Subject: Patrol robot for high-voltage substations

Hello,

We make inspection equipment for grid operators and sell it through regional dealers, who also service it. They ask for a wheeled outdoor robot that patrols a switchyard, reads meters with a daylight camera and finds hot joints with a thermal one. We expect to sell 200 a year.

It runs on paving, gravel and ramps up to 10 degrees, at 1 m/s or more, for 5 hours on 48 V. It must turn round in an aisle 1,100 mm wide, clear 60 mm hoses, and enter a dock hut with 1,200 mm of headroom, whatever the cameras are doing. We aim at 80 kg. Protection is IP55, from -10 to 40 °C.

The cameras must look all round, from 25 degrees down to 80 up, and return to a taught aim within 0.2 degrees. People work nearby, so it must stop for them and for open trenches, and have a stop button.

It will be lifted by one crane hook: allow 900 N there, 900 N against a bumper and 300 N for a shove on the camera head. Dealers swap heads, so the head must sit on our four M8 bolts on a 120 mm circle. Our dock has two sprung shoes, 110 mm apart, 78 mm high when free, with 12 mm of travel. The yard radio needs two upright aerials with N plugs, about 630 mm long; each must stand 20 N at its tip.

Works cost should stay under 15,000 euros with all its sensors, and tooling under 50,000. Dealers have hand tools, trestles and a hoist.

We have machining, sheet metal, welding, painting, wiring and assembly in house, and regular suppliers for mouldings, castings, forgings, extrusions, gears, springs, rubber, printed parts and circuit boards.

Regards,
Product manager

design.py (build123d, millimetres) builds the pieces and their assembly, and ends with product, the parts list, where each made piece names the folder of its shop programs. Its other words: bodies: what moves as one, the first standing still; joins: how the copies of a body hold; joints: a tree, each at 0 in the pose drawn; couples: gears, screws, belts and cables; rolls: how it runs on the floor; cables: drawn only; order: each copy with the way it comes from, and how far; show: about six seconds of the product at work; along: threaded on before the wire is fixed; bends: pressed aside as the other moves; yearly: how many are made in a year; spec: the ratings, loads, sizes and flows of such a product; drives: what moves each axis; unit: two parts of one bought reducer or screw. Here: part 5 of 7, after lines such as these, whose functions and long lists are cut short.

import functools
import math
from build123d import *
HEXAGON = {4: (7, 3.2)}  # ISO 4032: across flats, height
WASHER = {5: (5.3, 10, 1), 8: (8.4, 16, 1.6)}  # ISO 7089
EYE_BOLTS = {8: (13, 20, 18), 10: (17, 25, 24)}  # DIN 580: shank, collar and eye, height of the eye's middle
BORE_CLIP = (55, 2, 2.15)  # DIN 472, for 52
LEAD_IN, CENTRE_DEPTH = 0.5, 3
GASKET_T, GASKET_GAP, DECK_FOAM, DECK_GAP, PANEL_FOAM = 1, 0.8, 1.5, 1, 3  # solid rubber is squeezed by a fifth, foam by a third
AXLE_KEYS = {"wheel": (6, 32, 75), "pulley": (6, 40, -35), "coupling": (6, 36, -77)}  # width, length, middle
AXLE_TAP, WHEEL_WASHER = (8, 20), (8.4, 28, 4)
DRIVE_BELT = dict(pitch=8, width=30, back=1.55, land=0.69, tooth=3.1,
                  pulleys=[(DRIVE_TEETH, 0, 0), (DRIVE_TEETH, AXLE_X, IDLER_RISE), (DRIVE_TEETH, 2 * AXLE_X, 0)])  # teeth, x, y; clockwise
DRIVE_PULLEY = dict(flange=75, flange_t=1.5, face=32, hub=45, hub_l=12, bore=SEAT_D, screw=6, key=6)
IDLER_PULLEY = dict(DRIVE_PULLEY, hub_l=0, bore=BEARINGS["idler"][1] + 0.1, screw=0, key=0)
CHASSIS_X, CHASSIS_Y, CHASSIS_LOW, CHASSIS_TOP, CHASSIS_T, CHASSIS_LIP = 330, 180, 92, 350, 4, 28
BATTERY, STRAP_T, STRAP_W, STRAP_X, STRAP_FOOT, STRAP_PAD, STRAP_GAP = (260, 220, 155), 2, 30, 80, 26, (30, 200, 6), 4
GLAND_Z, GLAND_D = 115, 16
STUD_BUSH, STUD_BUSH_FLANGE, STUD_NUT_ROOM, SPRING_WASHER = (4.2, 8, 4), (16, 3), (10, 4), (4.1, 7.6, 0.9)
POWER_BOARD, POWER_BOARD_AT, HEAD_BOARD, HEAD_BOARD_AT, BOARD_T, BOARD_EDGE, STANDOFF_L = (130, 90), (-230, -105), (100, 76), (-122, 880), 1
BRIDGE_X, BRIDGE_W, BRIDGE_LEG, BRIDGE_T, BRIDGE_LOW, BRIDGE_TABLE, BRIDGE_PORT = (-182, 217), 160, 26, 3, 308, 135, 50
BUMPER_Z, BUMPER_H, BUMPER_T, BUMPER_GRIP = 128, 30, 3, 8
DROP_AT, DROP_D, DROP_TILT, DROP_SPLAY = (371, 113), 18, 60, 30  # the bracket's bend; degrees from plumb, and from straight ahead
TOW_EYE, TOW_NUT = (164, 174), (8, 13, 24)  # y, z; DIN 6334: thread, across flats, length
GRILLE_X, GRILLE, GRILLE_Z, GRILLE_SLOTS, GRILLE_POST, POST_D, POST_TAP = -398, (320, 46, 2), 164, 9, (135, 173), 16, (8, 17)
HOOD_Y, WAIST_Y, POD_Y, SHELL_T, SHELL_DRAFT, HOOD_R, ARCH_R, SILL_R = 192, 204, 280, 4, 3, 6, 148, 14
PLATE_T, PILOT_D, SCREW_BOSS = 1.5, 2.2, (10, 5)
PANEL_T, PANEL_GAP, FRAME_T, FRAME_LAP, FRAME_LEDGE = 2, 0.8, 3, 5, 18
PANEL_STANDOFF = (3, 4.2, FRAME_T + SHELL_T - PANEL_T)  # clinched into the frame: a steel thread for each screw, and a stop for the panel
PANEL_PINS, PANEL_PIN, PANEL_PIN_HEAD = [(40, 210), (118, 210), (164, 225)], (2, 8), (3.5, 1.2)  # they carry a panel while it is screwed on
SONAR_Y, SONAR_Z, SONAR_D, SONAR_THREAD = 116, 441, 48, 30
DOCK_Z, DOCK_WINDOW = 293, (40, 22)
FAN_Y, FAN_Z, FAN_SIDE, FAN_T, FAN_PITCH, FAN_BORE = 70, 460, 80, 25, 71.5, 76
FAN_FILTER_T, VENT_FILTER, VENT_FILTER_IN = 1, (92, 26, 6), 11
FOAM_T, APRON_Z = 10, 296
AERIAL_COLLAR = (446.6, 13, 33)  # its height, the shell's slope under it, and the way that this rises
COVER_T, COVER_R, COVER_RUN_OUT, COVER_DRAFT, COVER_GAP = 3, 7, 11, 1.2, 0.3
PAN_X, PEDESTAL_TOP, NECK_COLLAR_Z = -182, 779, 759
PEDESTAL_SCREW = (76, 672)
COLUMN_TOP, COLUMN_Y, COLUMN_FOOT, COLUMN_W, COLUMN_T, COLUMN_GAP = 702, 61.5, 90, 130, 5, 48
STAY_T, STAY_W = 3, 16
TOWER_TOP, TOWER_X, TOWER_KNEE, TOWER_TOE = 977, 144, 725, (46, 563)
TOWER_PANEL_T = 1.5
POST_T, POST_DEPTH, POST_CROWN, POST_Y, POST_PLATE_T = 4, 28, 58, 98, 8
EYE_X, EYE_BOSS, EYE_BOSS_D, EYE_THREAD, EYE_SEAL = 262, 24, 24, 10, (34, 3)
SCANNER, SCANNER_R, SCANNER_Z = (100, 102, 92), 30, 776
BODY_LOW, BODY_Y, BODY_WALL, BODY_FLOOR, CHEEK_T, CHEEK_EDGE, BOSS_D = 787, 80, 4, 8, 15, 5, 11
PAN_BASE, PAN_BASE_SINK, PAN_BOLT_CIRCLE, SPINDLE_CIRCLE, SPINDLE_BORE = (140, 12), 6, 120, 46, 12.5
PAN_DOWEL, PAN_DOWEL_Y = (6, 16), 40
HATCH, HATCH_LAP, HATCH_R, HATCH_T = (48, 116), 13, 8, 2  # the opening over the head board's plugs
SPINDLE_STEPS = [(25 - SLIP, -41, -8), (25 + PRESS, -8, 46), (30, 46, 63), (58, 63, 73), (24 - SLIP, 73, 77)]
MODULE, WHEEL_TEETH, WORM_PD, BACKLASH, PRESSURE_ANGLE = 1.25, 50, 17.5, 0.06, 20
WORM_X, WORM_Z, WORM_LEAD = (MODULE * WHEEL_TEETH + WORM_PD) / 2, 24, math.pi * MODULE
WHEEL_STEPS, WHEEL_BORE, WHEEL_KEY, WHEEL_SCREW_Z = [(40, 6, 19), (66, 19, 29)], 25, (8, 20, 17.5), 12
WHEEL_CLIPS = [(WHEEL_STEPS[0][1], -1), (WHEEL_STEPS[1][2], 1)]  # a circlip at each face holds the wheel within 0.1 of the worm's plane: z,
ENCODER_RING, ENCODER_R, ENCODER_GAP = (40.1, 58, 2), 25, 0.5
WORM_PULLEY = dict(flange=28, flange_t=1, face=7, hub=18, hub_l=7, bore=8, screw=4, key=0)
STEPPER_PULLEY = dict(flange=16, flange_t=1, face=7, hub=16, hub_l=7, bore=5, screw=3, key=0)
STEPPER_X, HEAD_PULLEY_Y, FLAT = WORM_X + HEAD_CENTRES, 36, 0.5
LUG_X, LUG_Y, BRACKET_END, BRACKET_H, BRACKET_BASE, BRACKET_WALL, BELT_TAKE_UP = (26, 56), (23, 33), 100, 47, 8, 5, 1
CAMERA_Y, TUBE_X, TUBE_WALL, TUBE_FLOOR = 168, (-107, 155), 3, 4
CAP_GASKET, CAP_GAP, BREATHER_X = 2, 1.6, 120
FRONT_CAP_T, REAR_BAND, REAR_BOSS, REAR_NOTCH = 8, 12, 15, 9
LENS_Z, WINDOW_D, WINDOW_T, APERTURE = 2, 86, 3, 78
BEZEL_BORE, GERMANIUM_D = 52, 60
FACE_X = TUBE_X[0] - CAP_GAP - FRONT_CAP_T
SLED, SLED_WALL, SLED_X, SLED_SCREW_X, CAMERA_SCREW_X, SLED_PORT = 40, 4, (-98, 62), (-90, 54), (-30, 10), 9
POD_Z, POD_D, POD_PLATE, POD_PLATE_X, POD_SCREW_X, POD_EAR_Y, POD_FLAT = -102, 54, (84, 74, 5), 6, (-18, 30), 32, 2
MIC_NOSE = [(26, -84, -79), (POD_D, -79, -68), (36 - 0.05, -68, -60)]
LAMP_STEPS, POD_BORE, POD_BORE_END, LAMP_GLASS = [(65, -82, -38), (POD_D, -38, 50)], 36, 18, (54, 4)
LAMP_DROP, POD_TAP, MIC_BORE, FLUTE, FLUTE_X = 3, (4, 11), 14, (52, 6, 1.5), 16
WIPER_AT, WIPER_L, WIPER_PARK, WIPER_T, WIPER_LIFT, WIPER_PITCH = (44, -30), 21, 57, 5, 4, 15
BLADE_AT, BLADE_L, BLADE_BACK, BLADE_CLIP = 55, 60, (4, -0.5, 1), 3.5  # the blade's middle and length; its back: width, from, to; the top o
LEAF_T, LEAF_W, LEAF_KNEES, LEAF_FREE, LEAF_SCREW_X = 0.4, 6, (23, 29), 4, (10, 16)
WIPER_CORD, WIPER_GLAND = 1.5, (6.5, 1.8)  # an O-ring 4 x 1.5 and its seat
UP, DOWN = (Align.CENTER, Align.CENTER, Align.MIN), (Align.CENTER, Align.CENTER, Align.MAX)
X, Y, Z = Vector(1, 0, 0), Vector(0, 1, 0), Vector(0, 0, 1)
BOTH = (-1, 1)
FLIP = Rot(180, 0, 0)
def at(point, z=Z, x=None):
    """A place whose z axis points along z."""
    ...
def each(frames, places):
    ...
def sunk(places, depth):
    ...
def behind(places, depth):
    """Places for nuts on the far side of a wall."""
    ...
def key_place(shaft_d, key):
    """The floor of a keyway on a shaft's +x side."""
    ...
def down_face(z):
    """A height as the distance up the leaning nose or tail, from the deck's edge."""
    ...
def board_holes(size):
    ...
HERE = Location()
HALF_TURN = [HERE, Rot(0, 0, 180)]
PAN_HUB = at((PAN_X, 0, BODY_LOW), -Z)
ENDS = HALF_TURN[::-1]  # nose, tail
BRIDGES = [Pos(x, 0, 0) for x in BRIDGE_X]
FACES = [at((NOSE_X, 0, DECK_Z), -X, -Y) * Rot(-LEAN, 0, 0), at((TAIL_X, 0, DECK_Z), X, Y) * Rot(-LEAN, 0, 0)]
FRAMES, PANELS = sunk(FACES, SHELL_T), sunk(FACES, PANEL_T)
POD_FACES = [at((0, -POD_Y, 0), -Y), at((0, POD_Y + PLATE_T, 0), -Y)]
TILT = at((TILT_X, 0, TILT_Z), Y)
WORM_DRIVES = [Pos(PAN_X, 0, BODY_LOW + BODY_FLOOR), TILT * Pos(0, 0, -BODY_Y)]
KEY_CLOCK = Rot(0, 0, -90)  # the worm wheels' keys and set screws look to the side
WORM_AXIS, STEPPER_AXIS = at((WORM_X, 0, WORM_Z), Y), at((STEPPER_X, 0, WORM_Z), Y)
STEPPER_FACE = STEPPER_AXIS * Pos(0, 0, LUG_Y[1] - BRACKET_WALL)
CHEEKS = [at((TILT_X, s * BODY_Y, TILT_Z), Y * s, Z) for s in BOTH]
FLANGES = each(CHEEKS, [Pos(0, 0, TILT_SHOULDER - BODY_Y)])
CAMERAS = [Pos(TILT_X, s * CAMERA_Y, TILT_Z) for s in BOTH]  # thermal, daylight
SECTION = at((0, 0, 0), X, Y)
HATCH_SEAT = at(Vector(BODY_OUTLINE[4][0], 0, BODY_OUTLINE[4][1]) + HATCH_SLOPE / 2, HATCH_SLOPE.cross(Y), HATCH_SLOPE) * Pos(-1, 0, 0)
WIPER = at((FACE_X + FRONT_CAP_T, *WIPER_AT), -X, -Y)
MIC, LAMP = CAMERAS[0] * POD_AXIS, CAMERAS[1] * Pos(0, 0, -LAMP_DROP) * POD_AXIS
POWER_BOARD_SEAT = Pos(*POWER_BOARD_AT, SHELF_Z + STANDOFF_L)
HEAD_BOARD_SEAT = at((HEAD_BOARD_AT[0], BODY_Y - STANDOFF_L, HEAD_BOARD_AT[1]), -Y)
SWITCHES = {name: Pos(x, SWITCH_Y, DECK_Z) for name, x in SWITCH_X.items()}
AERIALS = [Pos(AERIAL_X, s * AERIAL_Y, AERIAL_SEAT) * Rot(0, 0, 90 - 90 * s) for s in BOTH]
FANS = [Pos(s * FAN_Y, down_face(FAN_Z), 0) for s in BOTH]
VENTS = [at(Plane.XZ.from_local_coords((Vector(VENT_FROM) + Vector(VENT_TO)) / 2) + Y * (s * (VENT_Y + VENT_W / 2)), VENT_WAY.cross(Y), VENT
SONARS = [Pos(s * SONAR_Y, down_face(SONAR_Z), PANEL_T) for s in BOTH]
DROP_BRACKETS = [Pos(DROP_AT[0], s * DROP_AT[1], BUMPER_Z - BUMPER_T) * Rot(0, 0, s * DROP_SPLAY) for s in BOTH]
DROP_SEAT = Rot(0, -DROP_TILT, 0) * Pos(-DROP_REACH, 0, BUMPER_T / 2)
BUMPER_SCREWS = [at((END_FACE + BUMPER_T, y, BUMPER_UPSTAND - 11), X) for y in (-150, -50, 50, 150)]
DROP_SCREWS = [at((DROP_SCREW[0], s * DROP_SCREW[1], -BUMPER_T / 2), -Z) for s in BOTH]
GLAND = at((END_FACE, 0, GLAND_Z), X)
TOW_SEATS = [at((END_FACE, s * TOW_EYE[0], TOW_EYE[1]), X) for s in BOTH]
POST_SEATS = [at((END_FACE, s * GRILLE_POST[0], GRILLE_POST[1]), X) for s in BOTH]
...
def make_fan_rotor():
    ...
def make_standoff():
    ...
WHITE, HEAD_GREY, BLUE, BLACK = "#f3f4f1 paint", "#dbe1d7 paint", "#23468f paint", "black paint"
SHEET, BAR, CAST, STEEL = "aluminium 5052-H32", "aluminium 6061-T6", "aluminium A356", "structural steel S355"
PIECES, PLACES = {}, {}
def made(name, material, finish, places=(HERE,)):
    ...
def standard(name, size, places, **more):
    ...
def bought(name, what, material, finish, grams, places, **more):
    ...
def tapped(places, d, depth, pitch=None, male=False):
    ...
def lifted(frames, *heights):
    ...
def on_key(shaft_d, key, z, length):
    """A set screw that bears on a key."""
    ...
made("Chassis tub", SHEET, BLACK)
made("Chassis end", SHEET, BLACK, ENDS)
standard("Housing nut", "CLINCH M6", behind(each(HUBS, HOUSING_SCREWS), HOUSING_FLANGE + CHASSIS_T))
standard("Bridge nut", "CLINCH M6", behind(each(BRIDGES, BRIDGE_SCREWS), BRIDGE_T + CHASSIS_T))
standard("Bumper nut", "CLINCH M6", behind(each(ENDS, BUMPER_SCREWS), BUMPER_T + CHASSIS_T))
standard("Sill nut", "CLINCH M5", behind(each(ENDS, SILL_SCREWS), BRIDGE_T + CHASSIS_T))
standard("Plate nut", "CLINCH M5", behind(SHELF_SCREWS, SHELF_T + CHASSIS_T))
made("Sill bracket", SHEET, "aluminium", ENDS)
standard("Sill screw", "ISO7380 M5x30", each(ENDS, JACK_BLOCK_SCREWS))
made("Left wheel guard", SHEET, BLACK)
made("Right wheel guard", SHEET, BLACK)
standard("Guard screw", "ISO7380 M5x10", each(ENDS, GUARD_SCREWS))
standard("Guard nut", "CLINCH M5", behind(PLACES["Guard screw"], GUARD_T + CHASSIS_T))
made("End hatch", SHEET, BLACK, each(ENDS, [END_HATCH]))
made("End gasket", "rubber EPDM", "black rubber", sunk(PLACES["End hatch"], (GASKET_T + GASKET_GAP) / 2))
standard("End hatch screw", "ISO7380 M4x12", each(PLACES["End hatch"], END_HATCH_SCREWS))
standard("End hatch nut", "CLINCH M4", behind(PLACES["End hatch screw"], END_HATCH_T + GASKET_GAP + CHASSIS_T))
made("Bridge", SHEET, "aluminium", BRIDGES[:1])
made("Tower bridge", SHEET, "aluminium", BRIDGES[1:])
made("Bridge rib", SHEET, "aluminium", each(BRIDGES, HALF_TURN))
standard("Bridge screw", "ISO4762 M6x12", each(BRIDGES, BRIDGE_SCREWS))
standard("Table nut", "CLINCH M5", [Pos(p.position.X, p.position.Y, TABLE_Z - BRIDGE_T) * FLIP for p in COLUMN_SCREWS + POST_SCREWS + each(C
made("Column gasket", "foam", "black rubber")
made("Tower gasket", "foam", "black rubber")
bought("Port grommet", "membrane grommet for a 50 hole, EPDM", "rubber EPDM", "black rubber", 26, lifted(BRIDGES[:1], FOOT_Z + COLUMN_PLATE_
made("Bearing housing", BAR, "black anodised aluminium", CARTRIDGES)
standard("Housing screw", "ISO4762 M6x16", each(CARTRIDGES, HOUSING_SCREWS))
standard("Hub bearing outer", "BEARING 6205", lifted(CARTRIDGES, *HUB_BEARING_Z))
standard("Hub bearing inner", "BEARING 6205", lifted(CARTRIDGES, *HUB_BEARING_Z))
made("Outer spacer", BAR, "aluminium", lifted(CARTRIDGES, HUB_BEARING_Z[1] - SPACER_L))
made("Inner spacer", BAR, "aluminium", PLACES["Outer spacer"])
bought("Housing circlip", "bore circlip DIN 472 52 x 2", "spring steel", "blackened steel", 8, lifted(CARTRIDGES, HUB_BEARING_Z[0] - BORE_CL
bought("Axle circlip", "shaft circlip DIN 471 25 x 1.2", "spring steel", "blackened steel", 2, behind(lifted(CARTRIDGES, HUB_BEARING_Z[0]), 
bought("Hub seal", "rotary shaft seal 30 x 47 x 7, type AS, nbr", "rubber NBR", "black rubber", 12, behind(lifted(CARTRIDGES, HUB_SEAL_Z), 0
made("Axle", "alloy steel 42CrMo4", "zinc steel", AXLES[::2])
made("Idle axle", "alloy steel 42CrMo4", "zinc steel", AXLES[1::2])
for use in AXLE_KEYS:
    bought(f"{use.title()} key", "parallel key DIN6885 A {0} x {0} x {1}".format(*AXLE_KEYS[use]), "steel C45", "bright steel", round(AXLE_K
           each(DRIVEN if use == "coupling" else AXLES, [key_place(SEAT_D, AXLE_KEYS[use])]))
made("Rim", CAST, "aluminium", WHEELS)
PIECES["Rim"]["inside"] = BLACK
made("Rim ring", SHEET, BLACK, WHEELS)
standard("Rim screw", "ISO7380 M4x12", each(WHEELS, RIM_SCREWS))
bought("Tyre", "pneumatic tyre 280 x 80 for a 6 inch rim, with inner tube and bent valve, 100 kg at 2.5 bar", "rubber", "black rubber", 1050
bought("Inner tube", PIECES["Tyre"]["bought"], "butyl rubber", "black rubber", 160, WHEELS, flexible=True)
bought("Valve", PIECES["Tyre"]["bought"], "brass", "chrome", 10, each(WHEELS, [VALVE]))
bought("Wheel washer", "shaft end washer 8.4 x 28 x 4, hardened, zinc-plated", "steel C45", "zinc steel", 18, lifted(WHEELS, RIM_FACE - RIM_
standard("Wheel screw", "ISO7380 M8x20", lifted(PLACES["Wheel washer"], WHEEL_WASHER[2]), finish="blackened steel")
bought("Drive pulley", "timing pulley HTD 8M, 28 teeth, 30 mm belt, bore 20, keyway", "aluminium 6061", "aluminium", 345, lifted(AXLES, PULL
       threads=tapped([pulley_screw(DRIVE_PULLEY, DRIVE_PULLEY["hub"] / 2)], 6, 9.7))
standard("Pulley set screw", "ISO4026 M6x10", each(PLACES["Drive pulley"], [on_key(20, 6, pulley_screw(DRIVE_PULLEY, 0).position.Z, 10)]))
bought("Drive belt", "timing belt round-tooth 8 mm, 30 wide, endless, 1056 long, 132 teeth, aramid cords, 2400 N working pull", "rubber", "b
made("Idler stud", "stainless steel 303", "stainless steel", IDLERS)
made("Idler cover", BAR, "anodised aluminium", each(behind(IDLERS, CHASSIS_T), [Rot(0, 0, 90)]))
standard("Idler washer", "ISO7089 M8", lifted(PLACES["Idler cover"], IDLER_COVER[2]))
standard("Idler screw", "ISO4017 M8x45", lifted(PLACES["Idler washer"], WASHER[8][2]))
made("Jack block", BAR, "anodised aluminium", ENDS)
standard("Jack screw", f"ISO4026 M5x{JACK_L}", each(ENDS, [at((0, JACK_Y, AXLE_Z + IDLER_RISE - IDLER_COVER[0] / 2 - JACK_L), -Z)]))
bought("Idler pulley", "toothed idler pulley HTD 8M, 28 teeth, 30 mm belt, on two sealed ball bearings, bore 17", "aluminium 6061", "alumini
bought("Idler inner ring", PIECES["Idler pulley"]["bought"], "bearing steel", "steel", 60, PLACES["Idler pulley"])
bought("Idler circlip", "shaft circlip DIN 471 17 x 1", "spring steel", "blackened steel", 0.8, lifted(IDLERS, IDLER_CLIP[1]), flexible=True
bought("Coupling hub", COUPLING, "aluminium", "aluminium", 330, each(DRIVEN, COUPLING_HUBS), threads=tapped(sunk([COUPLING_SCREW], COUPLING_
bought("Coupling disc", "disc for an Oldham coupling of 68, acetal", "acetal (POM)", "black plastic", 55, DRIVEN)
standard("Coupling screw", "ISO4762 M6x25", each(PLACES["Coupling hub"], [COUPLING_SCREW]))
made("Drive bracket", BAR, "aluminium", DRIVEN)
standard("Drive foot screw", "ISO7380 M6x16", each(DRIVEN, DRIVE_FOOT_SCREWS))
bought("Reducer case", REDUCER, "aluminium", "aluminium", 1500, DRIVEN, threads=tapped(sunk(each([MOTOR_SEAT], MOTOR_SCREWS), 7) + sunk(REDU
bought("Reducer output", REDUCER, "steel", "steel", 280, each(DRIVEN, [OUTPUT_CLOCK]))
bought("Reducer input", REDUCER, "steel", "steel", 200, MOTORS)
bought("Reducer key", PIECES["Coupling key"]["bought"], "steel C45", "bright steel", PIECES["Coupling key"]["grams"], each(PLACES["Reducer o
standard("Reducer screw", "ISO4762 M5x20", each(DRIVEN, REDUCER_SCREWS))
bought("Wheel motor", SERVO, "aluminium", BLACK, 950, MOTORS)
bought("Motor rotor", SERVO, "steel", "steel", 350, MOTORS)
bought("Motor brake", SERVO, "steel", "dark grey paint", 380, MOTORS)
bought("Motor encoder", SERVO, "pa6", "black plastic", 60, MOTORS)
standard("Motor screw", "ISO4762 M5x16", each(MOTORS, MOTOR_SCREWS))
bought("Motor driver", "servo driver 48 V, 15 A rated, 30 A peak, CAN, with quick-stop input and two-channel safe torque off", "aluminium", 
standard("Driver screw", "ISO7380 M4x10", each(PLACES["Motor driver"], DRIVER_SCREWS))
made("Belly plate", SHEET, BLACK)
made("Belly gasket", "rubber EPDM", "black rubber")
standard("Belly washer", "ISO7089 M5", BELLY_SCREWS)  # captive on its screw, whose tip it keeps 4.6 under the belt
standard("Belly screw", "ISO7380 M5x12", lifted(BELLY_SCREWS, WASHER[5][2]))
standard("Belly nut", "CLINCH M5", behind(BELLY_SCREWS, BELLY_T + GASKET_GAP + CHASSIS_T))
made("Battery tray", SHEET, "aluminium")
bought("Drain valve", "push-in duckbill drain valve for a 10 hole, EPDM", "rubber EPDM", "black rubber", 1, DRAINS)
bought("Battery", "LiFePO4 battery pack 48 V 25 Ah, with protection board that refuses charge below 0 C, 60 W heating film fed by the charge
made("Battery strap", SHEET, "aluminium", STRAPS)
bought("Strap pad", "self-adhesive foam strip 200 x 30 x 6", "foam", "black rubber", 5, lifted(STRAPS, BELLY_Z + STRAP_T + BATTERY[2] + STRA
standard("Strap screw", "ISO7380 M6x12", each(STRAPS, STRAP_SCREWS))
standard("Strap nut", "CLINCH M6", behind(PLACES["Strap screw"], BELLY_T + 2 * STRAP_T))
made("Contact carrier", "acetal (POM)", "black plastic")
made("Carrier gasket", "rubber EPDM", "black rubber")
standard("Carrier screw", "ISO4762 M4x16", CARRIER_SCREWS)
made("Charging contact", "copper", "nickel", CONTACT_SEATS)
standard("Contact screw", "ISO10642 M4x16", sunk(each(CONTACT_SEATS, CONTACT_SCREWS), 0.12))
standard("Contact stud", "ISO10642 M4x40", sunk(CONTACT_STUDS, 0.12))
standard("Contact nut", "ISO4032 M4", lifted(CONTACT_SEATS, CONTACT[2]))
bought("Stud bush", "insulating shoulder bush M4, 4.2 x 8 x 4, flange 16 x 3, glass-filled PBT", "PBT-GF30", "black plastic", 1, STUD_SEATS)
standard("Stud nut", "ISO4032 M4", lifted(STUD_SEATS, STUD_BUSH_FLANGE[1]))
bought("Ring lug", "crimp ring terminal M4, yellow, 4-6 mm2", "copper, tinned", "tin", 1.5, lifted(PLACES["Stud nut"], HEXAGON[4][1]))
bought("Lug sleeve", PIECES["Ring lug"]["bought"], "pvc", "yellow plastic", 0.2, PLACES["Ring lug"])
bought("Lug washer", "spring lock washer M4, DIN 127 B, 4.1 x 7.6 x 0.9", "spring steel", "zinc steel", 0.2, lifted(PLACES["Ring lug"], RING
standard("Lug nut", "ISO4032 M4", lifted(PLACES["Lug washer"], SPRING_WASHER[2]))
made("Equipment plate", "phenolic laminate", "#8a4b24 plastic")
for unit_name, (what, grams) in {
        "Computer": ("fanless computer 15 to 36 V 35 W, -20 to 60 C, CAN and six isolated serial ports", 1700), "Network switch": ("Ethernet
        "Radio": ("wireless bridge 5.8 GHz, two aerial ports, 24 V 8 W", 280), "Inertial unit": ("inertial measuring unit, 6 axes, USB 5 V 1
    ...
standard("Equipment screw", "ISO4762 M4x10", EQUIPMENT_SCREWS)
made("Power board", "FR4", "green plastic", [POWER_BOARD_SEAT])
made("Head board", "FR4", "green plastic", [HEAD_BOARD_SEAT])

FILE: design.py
standard("Board screw", "ISO7380 M3x6", each([POWER_BOARD_SEAT], board_holes(POWER_BOARD)) + each([HEAD_BOARD_SEAT], board_holes(HEAD_BOARD)))
bought("Standoff", "hexagon standoff M3 x 8, male-female", "brass", "nickel", 2, sunk(PLACES["Board screw"], BOARD_T + STANDOFF_L),
       threads=tapped([Pos(0, 0, STANDOFF_L)], 3, 6) + tapped([HERE], 3, 6, male=True))
# bumpers
made("Bumper carrier", SHEET, BLACK, ENDS)
standard("Bumper screw", "ISO4762 M6x12", each(ENDS, BUMPER_SCREWS), finish="blackened steel")
bought("Safety edge", "pressure-sensitive safety edge 30 x 30, EPDM, normally closed, bent to shape", "rubber EPDM", "black rubber", 330, ENDS)
made("Sensor bracket", SHEET, BLACK, each(ENDS, DROP_BRACKETS))
standard("Sensor bracket screw", "ISO7380 M4x10", each(PLACES["Sensor bracket"], DROP_SCREWS))
standard("Sensor bracket nut", "CLINCH M4", behind(PLACES["Sensor bracket screw"], 2 * BUMPER_T))
bought("Drop sensor", "photoelectric floor sensor M18 x 1, background suppression to 300, 2 ms, IP67, 24 V 0.5 W", "brass", "chrome", 50, each(PLACES["Sensor bracket"], [DROP_SEAT]),
       threads=tapped([HERE], DROP_D, -DROP_BARREL[1][1], 1, True))
bought("Drop sensor nut", "sensor nut M18 x 1", "brass", "chrome", 7, behind(PLACES["Drop sensor"], BUMPER_T), threads=tapped([FLIP], DROP_D, 4, 1))
bought("Gland", "cable gland M16 x 1.5 with a three-hole insert", "pa6", "black plastic", 8, each(ENDS, [GLAND]), threads=tapped([HERE], GLAND_D, 9, 1.5, True))
bought("Gland nut", "gland lock nut M16 x 1.5", "pa6", "black plastic", 2, behind(PLACES["Gland"], CHASSIS_T), threads=tapped([FLIP], GLAND_D, 5, 1.5))
made("Grille post", BAR, "aluminium", each(ENDS[:1], POST_SEATS))
standard("Post screw", "ISO7380 M8x16", behind(PLACES["Grille post"], CHASSIS_T))
made("Grille", SHEET, BLACK, [at((GRILLE_X, 0, GRILLE_Z), -X, -Y)])
standard("Grille screw", "ISO7380 M8x16", lifted(PLACES["Grille post"], POST_L + GRILLE[2]))
bought("Tow nut", "coupling nut DIN 6334 M8 x 24, stainless A2", "stainless steel 304", "stainless steel", 19, each(ENDS[:1], TOW_SEATS), threads=tapped([FLIP], *TOW_NUT[::2]))
standard("Tow screw", "ISO7380 M8x12", behind(PLACES["Tow nut"], CHASSIS_T))
bought("Tow eye", "eye bolt DIN580 M8, 140 kg, stainless A2", "stainless steel 304", "stainless steel", 47, lifted(PLACES["Tow nut"], TOW_NUT[2]), threads=tapped([HERE], 8, EYE_BOLTS[8][0], male=True))
bought("Blanking plug", "blind grommet for a 9 hole, EPDM", "rubber EPDM", "black rubber", 1, each(ENDS[1:], POST_SEATS + TOW_SEATS))
# shell; the tower's halves are bonded into one cover, which is lowered over the post
for cover in ("Hood", "Left shell", "Right shell", "Pedestal front", "Pedestal back", "Left tower cover", "Right tower cover"):
    made(cover, "ASA", WHITE)
made("Panel frame", SHEET, WHITE, FRAMES)  # bonded with elastic polyurethane, as is the fan cowl
made("Seam strip", "ASA", "white plastic", each([Pos(sum(BRIDGE_X) / 2, 0, 0)], ENDS))
made("Shell post", BAR, "aluminium", SHELL_POSTS)
standard("Shell post foot screw", "ISO7380 M6x16", behind(SHELL_POSTS, BRIDGE_T))
standard("Shell post screw", "ISO7380 M3x12", SHELL_POST_SCREWS[-1] + SHELL_POST_SCREWS[1])
made("Panel gasket", "foam", "light grey rubber", lifted(FRAMES, (SHELL_T - PANEL_T - PANEL_FOAM) / 2))
made("Nose panel", SHEET, WHITE, PANELS[:1])
made("Tail door", SHEET, WHITE, PANELS[1:])
standard("Panel screw", "ISO7380 M3x8", each(PANELS, FACE_SCREWS))
standard("Panel standoff", "STANDOFF M{}x{}".format(*PANEL_STANDOFF[::2]), sunk(PLACES["Panel screw"], PANEL_T + PANEL_STANDOFF[2]))
bought("Panel pin", "grooved pin {} x {}, round head, steel, ISO 8746".format(*PANEL_PIN), "mild steel", "zinc steel", 0.25, each(PANELS, FACE_PINS))
made("Shoulder plate", SHEET, BLUE, POD_FACES)
made("Tail plate", SHEET, WHITE, POD_FACES)
standard("Trim screw", "TAPPING 2.9x9.5", PLATE_SCREWS[-1] + PLATE_SCREWS[1])
BOSS = "spacer 2.2 x 10 x 5, ABS, bonded behind the wall as a screw boss"
bought("Trim boss", BOSS, "abs", "white plastic", 0.2, behind(PLACES["Trim screw"], PLATE_T + SHELL_T))
standard("Plate screw", "ISO4762 M5x16", SHELF_SCREWS)
bought("Range sensor", "ultrasonic range sensor M30 x 1.5, 60 degree beam, 24 V 1 W, IP67", "pbt", BLUE, 70, each(PANELS[:1], SONARS), threads=tapped([HERE], SONAR_THREAD, 36, 1.5, True))
bought("Range sensor nut", "sensor nut M30 x 1.5", "pbt", "black plastic", 5, behind(PLACES["Range sensor"], PANEL_T), threads=tapped([FLIP], SONAR_THREAD, 5, 1.5))
bought("Dock sensor", "infrared docking receiver 24 V 0.2 W", "pc", "grey plastic", 20, [PANELS[0] * Pos(0, down_face(DOCK_Z), 0)])
bought("Fan filter", "filter screen 80 x 80 x 1, stainless mesh", "stainless steel 304", "blackened steel", 9, behind(each(PANELS[1:], FANS), 0))
bought("Inlet filter", "filter mat 92 x 26 x 6, open-cell foam", "foam", "black rubber", 0.5, lifted(VENTS, VENT_FILTER_IN))
made("Splash apron", "foam", "black rubber", each([Pos(0, 0, APRON_Z + FOAM_T / 2)], [FLIP, HERE]))
made("Nose apron", "foam", "black rubber", ENDS[:1])
made("Tail apron", "foam", "black rubber", ENDS[1:])
bought("Fan frame", "axial fan with brushless motor, 80 x 80 x 25, 24 V 2.4 W, 64 m3/h, IP55", "pbt", "black plastic", 44, lifted(PLACES["Fan filter"], FAN_FILTER_T))
bought("Fan rotor", PIECES["Fan frame"]["bought"], "pbt", "dark grey plastic", 30, PLACES["Fan frame"])
standard("Fan nut", "CLINCH M4", each(each(PANELS[1:], FANS), FAN_SCREWS))
standard("Fan screw", "ISO4762 M4x35", behind(PLACES["Fan nut"], PANEL_T + FAN_FILTER_T + FAN_T))
made("Fan cowl", "ASA", WHITE, each(FACES[1:], [SECTION.inverse()]))
bought("Outlet filter", "filter mat 240 x 30 x 10, open-cell foam, one edge self-adhesive", "foam", "black rubber", 2, PLACES["Fan cowl"])
STEM_THREAD = tapped([HERE], 22, 14, 1.5, True)
bought("Stop button", "emergency stop button 22 mm, 44 mm head, twist release", "pa6", "black plastic", 16, [SWITCHES["Stop button"]], threads=STEM_THREAD)
bought("Stop button head", PIECES["Stop button"]["bought"], "pa6", "red plastic", 14, PLACES["Stop button"])
bought("Reset button", "flush push button 22 mm, IP65", "stainless steel 304", "stainless steel", 25, [SWITCHES["Reset button"]], threads=STEM_THREAD)
bought("Key switch", "key selector switch 22 mm, off - on - push, IP65", "zinc", "chrome", 35, [SWITCHES["Key switch"]], threads=STEM_THREAD)
bought("Main switch", "rotary battery isolator 48 V 50 A, 22 mm single-hole mounting", "pa6", "black plastic", 25, [SWITCHES["Main switch"]], threads=STEM_THREAD)
bought("Contact block", "contact block with fixing ring M22, two contacts, 3 A", "pa6", "grey plastic", 32, sunk(list(SWITCHES.values())[:3], SHELL_T), threads=tapped([HERE], 22, 11, 1.5))
bought("Isolator block", PIECES["Main switch"]["bought"], "pa6", "grey plastic", 70, sunk(PLACES["Main switch"], SHELL_T), threads=tapped([HERE], 22, 11, 1.5))
made("Aerial bracket", STEEL, "zinc steel", AERIALS)
standard("Aerial screw", "ISO4762 M5x10", each(AERIALS, AERIAL_SCREWS))
standard("Aerial nut", "CLINCH M5", behind(PLACES["Aerial screw"], 2 * BRIDGE_T))
bought("Aerial socket", "N-type bulkhead socket", "brass", "nickel", 35, AERIALS, threads=tapped([Pos(0, 0, 15)], 16, 18, 1.058, True))
bought("Socket nut", "nut 5/8-24 for an N-type socket", "brass", "nickel", 4, AERIALS, threads=tapped([FLIP], 16, 4, 1.058))
bought("Aerial base", "glass-fibre rod aerial 5.8 GHz, 630 long, N plug", "aluminium", "stainless steel", 110, AERIALS, threads=tapped([Pos(0, 0, 16)], 16, 12, 1.058))
bought("Aerial rod", PIECES["Aerial base"]["bought"], "glass-fibre", "#66788c plastic", 130, AERIALS)
bought("Aerial collar", "foam sealing collar 20 x 34 x 5", "foam", "light grey rubber", 1, [Pos(p.position) * Rot(0, 0, -s * AERIAL_COLLAR[2]) for p, s in zip(AERIALS, BOTH)])
# pedestal and tower; the column's sides and the stays are bedded in liquid gasket round their screws
made("Column packer", SHEET, "aluminium", [TO_COLUMN])
made("Column foot", SHEET, "aluminium", [TO_COLUMN])
made("Column side", SHEET, "aluminium", each(BRIDGES[:1], HALF_TURN))
made("Pedestal stay", SHEET, "aluminium", [Pos(0, s * PEDESTAL_SCREW[0], 0) for s in BOTH])
made("Front neck collar", "foam", "light grey rubber")
made("Rear neck collar", "foam", "light grey rubber")
standard("Column screw", "ISO4762 M5x25", COLUMN_SCREWS)
standard("Stay nut", "CLINCH M5", behind(PEDESTAL_SCREWS, COVER_T + STAY_T))
bought("Pedestal washer", "sealing washer 5.3 x 18 x 2, EPDM", "rubber EPDM", "black rubber", 0.6, PEDESTAL_SCREWS)
standard("Pedestal screw", "ISO7380 M5x12", lifted(PEDESTAL_SCREWS, 1.7))
for frame_part in ("Tower post", "Tower foot", "Tower head", "Tower packer"):
    made(frame_part, SHEET, "aluminium")
made("Foot gasket", "foam", "black rubber", [HERE, TO_COLUMN])
made("Eye boss", BAR, "aluminium", [Pos(EYE_X, 0, TOWER_TOP - COVER_T)])
made("Tower gusset", SHEET, "aluminium", GUSSETS)
bought("Eye bolt", "eye bolt DIN580 M10, 230 kg, stainless A2", "stainless steel 304", "stainless steel", 93, lifted(PLACES["Eye boss"], EYE_BOSS), threads=tapped([HERE], EYE_THREAD, EYE_BOLTS[EYE_THREAD][0], male=True))
bought("Eye seal", "foam sealing washer {} x {} x {}".format(EYE_BOSS_D, *EYE_SEAL), "foam", "light grey rubber", 0.2, sunk(PLACES["Eye boss"], EYE_SEAL[1] / 6))
standard("Tower foot screw", "ISO4762 M5x20", POST_SCREWS)
bought("Scanner", "outdoor laser scanner, 190 degrees, Ethernet, 24 V 10 W", "aluminium", "grey paint", 950, [SCANNER_SEAT], threads=tapped(sunk(SCANNER_SCREWS, POST_T), 5, 9))
bought("Scanner hood", PIECES["Scanner"]["bought"], "pc", "black plastic", 150, lifted([SCANNER_SEAT], SCANNER[2]))
standard("Scanner screw", "ISO4762 M5x10", each([SCANNER_SEAT], SCANNER_SCREWS))
made("Scanner collar", "foam", "light grey rubber")
made("Tower cleat", BAR, "aluminium", CLEATS)
standard("Cleat screw", "ISO7380 M5x20", each(CLEATS, CLEAT_SCREWS))
standard("Skirt screw", "ISO7380 M4x10", each(CLEATS, SKIRT_SCREWS))
made("Tower panel", SHEET, WHITE)
standard("Tower screw", "ISO7380 M4x10", TOWER_SCREWS)
standard("Slope screw", "TAPPING 2.9x9.5", SLOPE_SCREWS)
bought("Slope boss", BOSS, "abs", "white plastic", 0.2, behind(SLOPE_SCREWS[::2] + SLOPE_SCREWS[1::2], TOWER_PANEL_T + COVER_T))
# pan and tilt; the cheeks, and the tilt flanges with their keyways, are bedded in liquid gasket
made("Pan base", BAR, "aluminium", [Pos(PAN_X, 0, COLUMN_TOP)])
standard("Pan bolt", "ISO4762 M8x16", behind(each(PLACES["Pan base"], PAN_BOLTS), PAN_BASE[1] + COLUMN_T))
standard("Pan dowel", "ISO2338 {}x{}".format(*PAN_DOWEL), behind(each(PLACES["Pan base"], PAN_DOWELS), 1))  # a refitted head keeps its taught aims
made("Pan spindle", "stainless steel 303", "stainless steel", [PAN_HUB * KEY_CLOCK.inverse()])
standard("Spindle screw", "ISO4762 M5x12", each([PAN_HUB], SPINDLE_SCREWS))
for casting in ("Head body", "Left cheek", "Right cheek"):
    made(casting, CAST, HEAD_GREY)
standard("Cheek screw", "ISO4762 M4x16", CHEEK_BOLTS[-1] + CHEEK_BOLTS[1])
standard("Cheek dowel", "ISO2338 4x12", sunk(DOWELS[-1] + DOWELS[1], 6.5))
bought("Worm wheel", f"throated worm wheel, module {MODULE}, {WHEEL_TEETH} teeth, for a centre distance of {WORM_X:g}, bronze, bore {WHEEL_BORE} with keyway {WHEEL_KEY[0]} to DIN 6885, 20 N m in grease",
       "phosphor bronze", "bronze", 305, each(WORM_DRIVES, [KEY_CLOCK]), threads=tapped([at((WHEEL_STEPS[0][0] / 2, 0, WHEEL_SCREW_Z), X)], 4, 4.2))
bought("Worm wheel key", "parallel key DIN6885 A 8 x 7 x 20", "steel C45", "bright steel", 8, each(PLACES["Worm wheel"], [key_place(WHEEL_BORE, WHEEL_KEY)]))
standard("Worm wheel set screw", "ISO4026 M4x4", each(PLACES["Worm wheel"], [on_key(WHEEL_BORE, WHEEL_KEY[0], WHEEL_SCREW_Z, 4)]))
bought("Worm wheel circlip", "shaft circlip DIN 471 25 x 1.2", "spring steel", "blackened steel", 2, each(WORM_DRIVES, [at((0, 0, z), Z * s) for z, s in WHEEL_CLIPS]), flexible=True)
bought("Encoder ring", "magnetic encoder ring 40 x 58 x 2, two tracks", "steel", "dark grey paint", 18, behind(lifted(WORM_DRIVES, WHEEL_STEPS[1][1]), 0))
made("Worm bracket", CAST, "aluminium", WORM_DRIVES)

standard("Pan bracket screw", "ISO7380 M4x16", each(WORM_DRIVES[:1], BRACKET_SCREWS))
standard("Tilt bracket screw", "ISO4762 M4x16", each(WORM_DRIVES[1:], BRACKET_SCREWS))
made("Worm", "steel C45", "steel", each(WORM_DRIVES, [WORM_AXIS]))
standard("Worm bearing outer", "BEARING 608", behind(each(WORM_DRIVES, WORM_CAPS), 0))
standard("Worm bearing inner", "BEARING 608", PLACES["Worm bearing outer"])
made("Worm cap", "stainless steel 304", "stainless steel", each(WORM_DRIVES, WORM_CAPS))
standard("Worm cap screw", "ISO7380 M3x8", each(PLACES["Worm cap"], WORM_CAP_SCREWS))
bought("Stepper", "hybrid stepper motor, 42 square and 40 long, 1.2 A a phase, 0.42 N m", "laminated steel", BLACK, 275, each(WORM_DRIVES, [STEPPER_FACE]), threads=tapped(sunk(STEPPER_SCREWS, BRACKET_WALL), 3, 4.5))
bought("Stepper shaft", PIECES["Stepper"]["bought"], "stainless steel 303", "steel", 9, PLACES["Stepper"])
standard("Stepper screw", "ISO4762 M3x8", each(PLACES["Stepper"], STEPPER_SCREWS))
for owner, pulley, axis, teeth, grams in (("Worm", WORM_PULLEY, WORM_AXIS, 40, 15), ("Stepper", STEPPER_PULLEY, STEPPER_AXIS, 20, 6)):
    bought(f"{owner} pulley", f"timing pulley GT2, {teeth} teeth, 6 mm belt, bore {pulley['bore']}", "aluminium 6061", "aluminium", grams, lifted(each(WORM_DRIVES, [axis]), HEAD_PULLEY_Y),
           threads=tapped([pulley_screw(pulley, pulley["hub"] / 2)], pulley["screw"], (pulley["hub"] - pulley["bore"]) / 2))
    standard(f"{owner} set screw", f"ISO4026 M{pulley['screw']}x5", each(PLACES[f"{owner} pulley"], [pulley_screw(pulley, pulley["bore"] / 2 - FLAT + 5)]))
bought("Head belt", "timing belt round-tooth 2 mm, 6 wide, endless, 140 long, 70 teeth", "rubber", "black rubber", 1.1,
       lifted(PLACES["Worm pulley"], WORM_PULLEY["hub_l"] + WORM_PULLEY["flange_t"] + WORM_PULLEY["face"] / 2), flexible=True)
bought("Encoder head", "absolute magnetic encoder read head, 16 bit, 5 V, SPI", "pbt", "black plastic", 3, WORM_DRIVES)
standard("Sensor screw", "ISO7380 M3x8", each(WORM_DRIVES, [SENSOR_SCREW]))
bought("Slip ring stator", "capsule slip ring 12.4 mm, 18 circuits of 2 A, for 100 Mbit Ethernet", "pbt", "black plastic", 10, WORM_DRIVES[:1])
bought("Slip ring rotor", PIECES["Slip ring stator"]["bought"], "pbt", "grey plastic", 5, WORM_DRIVES[:1])
bought("Head socket", "circular panel connector M12, 17 poles, 1.5 A, shielded, IP67", "brass", "nickel", 20, [Pos(PAN_X, 0, BODY_LOW - SPINDLE_STEPS[-1][2])],
       threads=tapped([Pos(0, 0, HEAD_SOCKET[1][1])], 12, 10, 1, True))
bought("Head plug", "circular cable connector M12, 17 poles, 1.5 A, shielded, IP67", "pa6", "black plastic", 25, PLACES["Head socket"], threads=tapped([Pos(0, 0, HEAD_PLUG[-1][1])], 12, 8, 1))
made("Head hatch", SHEET, HEAD_GREY, lifted([HATCH_SEAT], PANEL_FOAM * 2 / 3))
made("Hatch gasket", "foam", "light grey rubber", sunk([HATCH_SEAT], PANEL_FOAM / 6))
standard("Hatch screw", "ISO7380 M3x8", lifted(each(PLACES["Head hatch"], HATCH_SCREWS), HATCH_T))
made("Slip ring fork", "stainless steel 304", "stainless steel", WORM_DRIVES[:1])
standard("Fork screw", "ISO7380 M3x8", each(WORM_DRIVES[:1], FORK_SCREWS))
TILT_SHAFT = TILT * KEY_CLOCK
made("Tilt shaft", "stainless steel 303", "stainless steel", [TILT_SHAFT])
standard("Tilt bearing outer", "BEARING 6805", CHEEKS)
standard("Tilt bearing inner", "BEARING 6805", CHEEKS)
bought("Tilt circlip", "shaft circlip DIN 471 25 x 1.2", "spring steel", "blackened steel", 2, behind(CHEEKS, 0), flexible=True)
bought("Tilt seal", "rotary shaft seal 25 x 35 x 7, type A, nbr", "rubber NBR", "black rubber", 6, behind(lifted(CHEEKS, CHEEK_T - LEAD_IN), 0))
made("Tilt flange", BAR, "anodised aluminium", FLANGES)
bought("Flange key", "parallel key DIN6885 A 6 x 6 x 20", "steel C45", "bright steel", 5, each([TILT_SHAFT], [key_place(*seat) for seat in TILT_KEYS[1:]]))
standard("Flange set screw", "ISO4026 M5x8", each(FLANGES, FLANGE_SET_SCREWS))
standard("Flange screw", "ISO4762 M4x10", each(FLANGES, FLANGE_SCREWS))
# cameras
for camera, kind in zip(CAMERAS, ("Thermal", "Daylight")):
    made(f"{kind} tube", "aluminium 6063-T6", HEAD_GREY, [camera])
    made(f"{kind} front cap", CAST, HEAD_GREY, [camera])
made("Rear cap", CAST, HEAD_GREY, CAMERAS)
made("Cap gasket", "rubber EPDM", "light grey rubber", lifted(each(CAMERAS, [SECTION]), *[x + (s * CAP_GAP - CAP_GASKET) / 2 for x, s in zip(TUBE_X, BOTH)]))
standard("Front cap screw", "ISO7380 M4x20", each(CAMERAS, FRONT_CAP_SCREWS))
standard("Rear cap screw", "ISO4762 M4x25", each(CAMERAS, REAR_CAP_SCREWS))
bought("Breather", "membrane breather plug M6, IP67", "stainless steel 304", "stainless steel", 3, each(CAMERAS, [BREATHER]), threads=tapped([HERE], 6, 6, male=True))
WINDOWS = each(CAMERAS, [at((FACE_X, 0, LENS_Z), X)])
made("Thermal bezel", SHEET, "black anodised aluminium", WINDOWS[:1])
bought("Germanium window", f"germanium window {GERMANIUM_D} x {WINDOW_T}, hard carbon coated", "glass", "#10141c plastic", 45, lifted(WINDOWS[:1], WINDOW_T))
bought("Glass window", "optical glass window 86 x 3, coated", "glass", "clear", 44, WINDOWS[1:])
made("Camera sled", "aluminium 6063-T6", "black anodised aluminium", CAMERAS)
standard("Sled screw", "ISO7380 M4x10", each(CAMERAS, SLED_SCREWS))
CAMERA_THREADS = tapped(sunk(CAMERA_SCREWS, SLED_WALL), 3, 6)
bought("Thermal camera", "uncooled thermal camera core 640 x 480 with 25 mm lens, Ethernet, 12 V 4 W", "aluminium", BLACK, 380, CAMERAS[:1], threads=CAMERA_THREADS)
bought("Zoom camera", "zoom camera block 1080p 30x, Ethernet, 12 V 5 W", "aluminium", BLACK, 330, CAMERAS[1:], threads=CAMERA_THREADS)
standard("Camera screw", "ISO4762 M3x8", each(CAMERAS, CAMERA_SCREWS))
made("Microphone plate", BAR, "black anodised aluminium", CAMERAS[:1])
made("Lamp plate", BAR, "black anodised aluminium", CAMERAS[1:])
bought("Lead grommet", "sleeve grommet 9 x 3 x 13, silicone", "silicone", "black rubber", 1, sunk(each(CAMERAS, [POD_LEAD]), POD_PLATE[2]))
standard("Microphone screw", "ISO10642 M4x12", sunk(each(CAMERAS[:1], POD_SCREWS), 0.12))
standard("Lamp screw", "ISO10642 M4x16", sunk(each(CAMERAS[1:], POD_SCREWS), 0.12))
standard("Microphone plate screw", "ISO4762 M3x10", lifted(each(CAMERAS[:1], POD_EARS), POD_PLATE[2]))
standard("Lamp plate screw", "ISO4762 M3x12", lifted(each(CAMERAS[1:], POD_EARS), POD_PLATE[2] + LAMP_DROP))
made("Microphone housing", BAR, HEAD_GREY, [MIC])
made("Microphone nose", BAR, HEAD_GREY, [MIC])
bought("Microphone", "weatherproof electret microphone 14 x 18, 12 V 0.1 W", "aluminium", "grey plastic", 6, lifted([MIC], MIC_NOSE[0][1] + 2))
made("Lamp housing", BAR, HEAD_GREY, [LAMP])
bought("Lamp module", "LED spot module with reflector and driver, 12 V 5 W", "aluminium", "chrome", 35, [LAMP])
bought("Lamp glass", "toughened glass disc 54 x 4", "glass", "clear", 23, lifted([LAMP], LAMP_STEPS[0][1] + 1))
bought("Wiper motor", "planetary gear motor 20 mm, 24 V 2 W, 200:1, 0.3 N m, with encoder", "steel", "steel", 60, [WIPER],
       threads=tapped(sunk(each([WIPER.inverse()], wiper_screws()), FRONT_CAP_T), 2.5, 5.5))
bought("Wiper shaft", PIECES["Wiper motor"]["bought"], "stainless steel 303", "steel", 3, [WIPER * Rot(0, 0, WIPER_PARK + 180)])
bought("Wiper seal", "O-ring 4 x 1.5, NBR 70", "rubber NBR", "black rubber", 0.04, lifted([WIPER], WIPER_GLAND[1] / 2))
standard("Wiper motor screw", "ISO4762 M2.5x12", wiper_screws())
made("Wiper arm", BAR, "anodised aluminium", lifted([WIPER * Rot(0, 0, WIPER_PARK)], FRONT_CAP_T + WIPER_LIFT))
made("Wiper spring", "stainless spring steel 301", "stainless steel", PLACES["Wiper arm"])
standard("Wiper spring screw", "ISO4762 M2.5x4", each(PLACES["Wiper arm"], LEAF_SCREWS))
standard("Wiper set screw", "ISO4026 M3x5", each(PLACES["Wiper arm"], sunk([WIPER_SET_SCREW], FLAT)))
bought("Wiper blade", f"wiper blade {BLADE_L} mm with flip lip, steel back and rocker clip", "rubber EPDM", "black rubber", 0.5, PLACES["Wiper arm"])
bought("Wiper blade back", PIECES["Wiper blade"]["bought"], "stainless steel 304", "blackened steel", 3, PLACES["Wiper arm"], threads=tapped(sunk(LEAF_SCREWS[2:], LEAF_T), 2.5, 4))
for part_name in [n for n in PLACES if n.startswith("Wiper")]:
    PLACES[part_name] = each(CAMERAS[1:], PLACES[part_name])


def copies(name, piece=None):
    """A piece at each of its places; a screw is drawn from its standard's name."""
    piece = piece or make_screw(PIECES[name]["bought"])
    return [place * piece for place in PLACES[name]]


if __name__ == "__main__":
    assembly = Compound(children=[
        *copies("Chassis tub", make_chassis_tub()),  # Chassis tub
        *copies("Chassis end", make_chassis_end()),  # Chassis end
        *copies("Housing nut", make_clinch_nut(6)),  # Housing nut
        *copies("Bridge nut", make_clinch_nut(6)),  # Bridge nut
        *copies("Bumper nut", make_clinch_nut(6)),  # Bumper nut
        *copies("Sill nut", make_clinch_nut(5)),  # Sill nut
        *copies("Plate nut", make_clinch_nut(5)),  # Plate nut
        *copies("Sill bracket", make_sill_bracket()),  # Sill bracket
        *copies("Sill screw"),  # Sill screw
        *copies("Left wheel guard", make_left_wheel_guard()),  # Left wheel guard
        *copies("Right wheel guard", make_right_wheel_guard()),  # Right wheel guard
        *copies("Guard screw"),  # Guard screw
        *copies("Guard nut", make_clinch_nut(5)),  # Guard nut
        *copies("End hatch", make_end_hatch()),  # End hatch
        *copies("End gasket", make_end_gasket()),  # End gasket
        *copies("End hatch screw"),  # End hatch screw
        *copies("End hatch nut", make_clinch_nut(4)),  # End hatch nut
        *copies("Bridge", make_bridge()),  # Bridge
        *copies("Tower bridge", make_tower_bridge()),  # Tower bridge
        *copies("Bridge rib", make_bridge_rib()),  # Bridge rib
        *copies("Bridge screw"),  # Bridge screw
        *copies("Table nut", make_clinch_nut(5)),  # Table nut
        *copies("Column gasket", make_column_gasket()),  # Column gasket
        *copies("Tower gasket", make_tower_gasket()),  # Tower gasket
        *copies("Port grommet", make_port_grommet()),  # Port grommet
        *copies("Bearing housing", make_bearing_housing()),  # Bearing housing
        *copies("Housing screw"),  # Housing screw
        *copies("Hub bearing outer", make_outer_ring("6205")),  # Hub bearing outer
        *copies("Hub bearing inner", make_inner_ring("6205")),  # Hub bearing inner
        *copies("Outer spacer", make_outer_spacer()),  # Outer spacer
        *copies("Inner spacer", make_inner_spacer()),  # Inner spacer
        *copies("Housing circlip", make_circlip(46, *BORE_CLIP[:2])),  # Housing circlip
        *copies("Axle circlip", make_shaft_clip(25)),  # Axle circlip
        *copies("Hub seal", make_seal(30, 47, 7)),  # Hub seal
        *copies("Axle", make_axle()),  # Axle
        *copies("Idle axle", make_idle_axle()),  # Idle axle
        *copies("Wheel key", make_key(*AXLE_KEYS["wheel"])),  # Wheel key
        *copies("Pulley key", make_key(*AXLE_KEYS["pulley"])),  # Pulley key
        *copies("Coupling key", make_key(*AXLE_KEYS["coupling"])),  # Coupling key
        *copies("Rim", make_rim()),  # Rim
        *copies("Rim ring", make_rim_ring()),  # Rim ring
        *copies("Rim screw"),  # Rim screw

        *copies("Tyre", make_tyre()),  # Tyre
        *copies("Inner tube", make_inner_tube()),  # Inner tube
        *copies("Valve", make_valve()),  # Valve
        *copies("Wheel washer", make_ring(*WHEEL_WASHER)),  # Wheel washer
        *copies("Wheel screw"),  # Wheel screw
        *copies("Drive pulley", make_pulley(DRIVE_PULLEY, DRIVE_BELT, 0)),  # Drive pulley
        *copies("Pulley set screw"),  # Pulley set screw
        *copies("Drive belt", make_belt(DRIVE_BELT)),  # Drive belt
        *copies("Idler stud", make_idler_stud()),  # Idler stud
        *copies("Idler cover", make_idler_cover()),  # Idler cover
        *copies("Idler washer", make_ring(*WASHER[8])),  # Idler washer
        *copies("Idler screw"),  # Idler screw
        *copies("Jack block", make_jack_block()),  # Jack block
        *copies("Jack screw"),  # Jack screw
        *copies("Idler pulley", make_pulley(IDLER_PULLEY, DRIVE_BELT, 1)),  # Idler pulley
        *copies("Idler inner ring", make_inner_ring("idler")),  # Idler inner ring
        *copies("Idler circlip", make_shaft_clip(IDLER_CLIP[0])),  # Idler circlip
        *copies("Coupling hub", make_coupling_hub()),  # Coupling hub
        *copies("Coupling disc", make_coupling_disc()),  # Coupling disc
        *copies("Coupling screw"),  # Coupling screw
        *copies("Drive bracket", make_drive_bracket()),  # Drive bracket
        *copies("Drive foot screw"),  # Drive foot screw
        *copies("Reducer case", make_reducer_case()),  # Reducer case
        *copies("Reducer output", make_reducer_output()),  # Reducer output
        *copies("Reducer input", make_reducer_input()),  # Reducer input
        *copies("Reducer key", make_key(*REDUCER_KEY)),  # Reducer key
        *copies("Reducer screw"),  # Reducer screw
        *copies("Wheel motor", make_wheel_motor()),  # Wheel motor
        *copies("Motor rotor", make_motor_rotor()),  # Motor rotor
        *copies("Motor brake", make_motor_brake()),  # Motor brake
        *copies("Motor encoder", make_motor_encoder()),  # Motor encoder
        *copies("Motor screw"),  # Motor screw
        *copies("Motor driver", make_motor_driver()),  # Motor driver
        *copies("Driver screw"),  # Driver screw
        *copies("Belly plate", make_belly_plate()),  # Belly plate
        *copies("Belly gasket", make_belly_gasket()),  # Belly gasket
        *copies("Belly washer", make_ring(*WASHER[5])),  # Belly washer
        *copies("Belly screw"),  # Belly screw
        *copies("Belly nut", make_clinch_nut(5)),  # Belly nut
        *copies("Battery tray", make_battery_tray()),  # Battery tray
        *copies("Drain valve", make_drain_valve()),  # Drain valve
        *copies("Battery", make_battery()),  # Battery
        *copies("Battery strap", make_battery_strap()),  # Battery strap
        *copies("Strap pad", Box(*STRAP_PAD)),  # Strap pad
        *copies("Strap screw"),  # Strap screw
        *copies("Strap nut", make_clinch_nut(6)),  # Strap nut
        *copies("Contact carrier", make_contact_carrier()),  # Contact carrier
        *copies("Carrier gasket", make_carrier_gasket()),  # Carrier gasket
        *copies("Carrier screw"),  # Carrier screw
        *copies("Charging contact", make_charging_contact()),  # Charging contact
        *copies("Contact screw"),  # Contact screw
        *copies("Contact stud"),  # Contact stud
        *copies("Contact nut", make_nut(4, *HEXAGON[4])),  # Contact nut
        *copies("Stud bush", make_stud_bush()),  # Stud bush
        *copies("Stud nut", make_nut(4, *HEXAGON[4])),  # Stud nut
        *copies("Ring lug", make_ring_terminal_terminal()),  # Ring lug
        *copies("Lug sleeve", make_ring_terminal_sleeve()),  # Lug sleeve
        *copies("Lug washer", make_ring(*SPRING_WASHER)),  # Lug washer
        *copies("Lug nut", make_nut(4, *HEXAGON[4])),  # Lug nut
        *copies("Equipment plate", make_equipment_plate()),  # Equipment plate
        *copies("Computer", make_equipment("Computer")),  # Computer
        *copies("Network switch", make_equipment("Network switch")),  # Network switch
        *copies("Radio", make_equipment("Radio")),  # Radio
        *copies("Inertial unit", make_equipment("Inertial unit")),  # Inertial unit
        *copies("Converter", make_equipment("Converter")),  # Converter
        *copies("Contactor", make_equipment("Contactor")),  # Contactor
        *copies("Safety relay", make_equipment("Safety relay")),  # Safety relay
        *copies("Fuse block", make_equipment("Fuse block")),  # Fuse block
        *copies("Precharge unit", make_equipment("Precharge unit")),  # Precharge unit
        *copies("Charge guard", make_equipment("Charge guard")),  # Charge guard
        *copies("Equipment screw"),  # Equipment screw
        *copies("Power board", make_power_board()),  # Power board
        *copies("Head board", make_head_board()),  # Head board
        *copies("Board screw"),  # Board screw
        *copies("Standoff", make_standoff()),  # Standoff
        *copies("Bumper carrier", make_bumper_carrier()),  # Bumper carrier
        *copies("Bumper screw"),  # Bumper screw
        *copies("Safety edge", make_safety_edge()),  # Safety edge
        *copies("Sensor bracket", make_sensor_bracket()),  # Sensor bracket
        *copies("Sensor bracket screw"),  # Sensor bracket screw
        *copies("Sensor bracket nut", make_clinch_nut(4)),  # Sensor bracket nut
        *copies("Drop sensor", make_revolved(DROP_BARREL)),  # Drop sensor
        *copies("Drop sensor nut", make_nut(DROP_D, 24, 4)),  # Drop sensor nut
        *copies("Gland", make_gland()),  # Gland
        *copies("Gland nut", make_nut(GLAND_D, 22, 5)),  # Gland nut
        *copies("Grille post", make_grille_post()),  # Grille post
        *copies("Post screw"),  # Post screw
        *copies("Grille", make_grille()),  # Grille
        *copies("Grille screw"),  # Grille screw
        *copies("Tow nut", make_nut(*TOW_NUT)),  # Tow nut
        *copies("Tow screw"),  # Tow screw
        *copies("Tow eye", make_eye_bolt(TOW_NUT[0])),  # Tow eye
        *copies("Blanking plug", make_revolved(BLANKING_PLUG)),  # Blanking plug
        *copies("Hood", make_hood()),  # Hood
        *copies("Left shell", make_left_shell()),  # Left shell
        *copies("Right shell", make_right_shell()),  # Right shell
        *copies("Pedestal front", make_pedestal_front()),  # Pedestal front
        *copies("Pedestal back", make_pedestal_back()),  # Pedestal back
        *copies("Left tower cover", make_left_tower_cover()),  # Left tower cover
        *copies("Right tower cover", make_right_tower_cover()),  # Right tower cover
        *copies("Panel frame", make_panel_frame()),  # Panel frame
        *copies("Seam strip", make_seam_strip()),  # Seam strip
        *copies("Shell post", make_shell_post()),  # Shell post
        *copies("Shell post foot screw"),  # Shell post foot screw
        *copies("Shell post screw"),  # Shell post screw
        *copies("Panel gasket", make_panel_gasket()),  # Panel gasket
        *copies("Nose panel", make_nose_panel()),  # Nose panel
        *copies("Tail door", make_tail_door()),  # Tail door
        *copies("Panel screw"),  # Panel screw
        *copies("Panel standoff", make_ring(*PANEL_STANDOFF)),  # Panel standoff
        *copies("Panel pin", make_revolved(GROOVED_PIN)),  # Panel pin
        *copies("Shoulder plate", make_shoulder_plate()),  # Shoulder plate
        *copies("Tail plate", make_tail_plate()),  # Tail plate
        *copies("Trim screw"),  # Trim screw
        *copies("Trim boss", make_ring(PILOT_D, *SCREW_BOSS)),  # Trim boss
        *copies("Plate screw"),  # Plate screw
        *copies("Range sensor", make_revolved(SONAR)),  # Range sensor
        *copies("Range sensor nut", make_nut(SONAR_THREAD, 36, 5)),  # Range sensor nut
        *copies("Dock sensor", make_dock_sensor()),  # Dock sensor
        *copies("Fan filter", make_fan_filter()),  # Fan filter
        *copies("Inlet filter", Box(*VENT_FILTER, align=UP)),  # Inlet filter
        *copies("Splash apron", make_splash_apron()),  # Splash apron
        *copies("Nose apron", make_nose_apron()),  # Nose apron
        *copies("Tail apron", make_tail_apron()),  # Tail apron
        *copies("Fan frame", make_fan_frame()),  # Fan frame
        *copies("Fan rotor", make_fan_rotor()),  # Fan rotor
        *copies("Fan nut", make_clinch_nut(4)),  # Fan nut
        *copies("Fan screw"),  # Fan screw
        *copies("Fan cowl", make_fan_cowl()),  # Fan cowl
        *copies("Outlet filter", make_outlet_filter()),  # Outlet filter
        *copies("Stop button", make_revolved(STOP_BODY)),  # Stop button
        *copies("Stop button head", make_revolved(STOP_HEAD)),  # Stop button head
        *copies("Reset button", make_revolved(RESET_BUTTON)),  # Reset button
        *copies("Key switch", make_key_switch()),  # Key switch
        *copies("Main switch", make_main_switch()),  # Main switch
        *copies("Contact block", make_contact_block()),  # Contact block
        *copies("Isolator block", make_contact_block()),  # Isolator block
        *copies("Aerial bracket", make_aerial_bracket()),  # Aerial bracket
        *copies("Aerial screw"),  # Aerial screw
        *copies("Aerial nut", make_clinch_nut(5)),  # Aerial nut
        *copies("Aerial socket", make_revolved(AERIAL_SOCKET)),  # Aerial socket
        *copies("Socket nut", make_nut(16, 19, 4)),  # Socket nut
        *copies("Aerial base", make_aerial_base()),  # Aerial base
        *copies("Aerial rod", make_aerial_rod()),  # Aerial rod
        *copies("Aerial collar", make_aerial_collar()),  # Aerial collar
        *copies("Column packer", make_column_packer()),  # Column packer
        *copies("Column foot", make_column_foot()),  # Column foot
        *copies("Column side", make_column_side()),  # Column side
        *copies("Pedestal stay", make_pedestal_stay()),  # Pedestal stay
        *copies("Front neck collar", make_front_neck_collar()),  # Front neck collar
        *copies("Rear neck collar", make_rear_neck_collar()),  # Rear neck collar
        *copies("Column screw"),  # Column screw
        *copies("Stay nut", make_clinch_nut(5)),  # Stay nut
        *copies("Pedestal washer", make_ring(5.3, 18, 2)),  # Pedestal washer
        *copies("Pedestal screw"),  # Pedestal screw
        *copies("Tower post", make_tower_post()),  # Tower post
        *copies("Tower foot", make_tower_foot()),  # Tower foot
        *copies("Tower head", make_tower_head()),  # Tower head
        *copies("Tower packer", make_tower_packer()),  # Tower packer
        *copies("Foot gasket", make_foot_gasket()),  # Foot gasket
        *copies("Eye boss", make_eye_boss()),  # Eye boss
        *copies("Tower gusset", make_tower_gusset()),  # Tower gusset
        *copies("Eye bolt", make_eye_bolt(EYE_THREAD)),  # Eye bolt
        *copies("Eye seal", make_ring(EYE_BOSS_D, *EYE_SEAL)),  # Eye seal
        *copies("Tower foot screw"),  # Tower foot screw
        *copies("Scanner", make_scanner()),  # Scanner
        *copies("Scanner hood", make_revolved(SCANNER_HOOD)),  # Scanner hood
        *copies("Scanner screw"),  # Scanner screw
        *copies("Scanner collar", make_scanner_collar()),  # Scanner collar
        *copies("Tower cleat", make_tower_cleat()),  # Tower cleat
        *copies("Cleat screw"),  # Cleat screw
        *copies("Skirt screw"),  # Skirt screw
        *copies("Tower panel", make_tower_panel()),  # Tower panel
        *copies("Tower screw"),  # Tower screw
        *copies("Slope screw"),  # Slope screw
        *copies("Slope boss", make_ring(PILOT_D, *SCREW_BOSS)),  # Slope boss
        *copies("Pan base", make_pan_base()),  # Pan base
        *copies("Pan bolt"),  # Pan bolt
        *copies("Pan dowel", make_ring(0, *PAN_DOWEL)),  # Pan dowel
        *copies("Pan spindle", make_pan_spindle()),  # Pan spindle
        *copies("Spindle screw"),  # Spindle screw
        *copies("Head body", make_head_body()),  # Head body
        *copies("Left cheek", make_left_cheek()),  # Left cheek
        *copies("Right cheek", make_right_cheek()),  # Right cheek
        *copies("Cheek screw"),  # Cheek screw
        *copies("Cheek dowel", make_ring(0, 4, 12)),  # Cheek dowel
        *copies("Worm wheel", make_worm_wheel()),  # Worm wheel
        *copies("Worm wheel key", make_key(*WHEEL_KEY)),  # Worm wheel key
        *copies("Worm wheel set screw"),  # Worm wheel set screw
        *copies("Worm wheel circlip", make_shaft_clip(WHEEL_BORE)),  # Worm wheel circlip
        *copies("Encoder ring", make_ring(*ENCODER_RING)),  # Encoder ring
        *copies("Worm bracket", make_worm_bracket()),  # Worm bracket
        *copies("Pan bracket screw"),  # Pan bracket screw
        *copies("Tilt bracket screw"),  # Tilt bracket screw
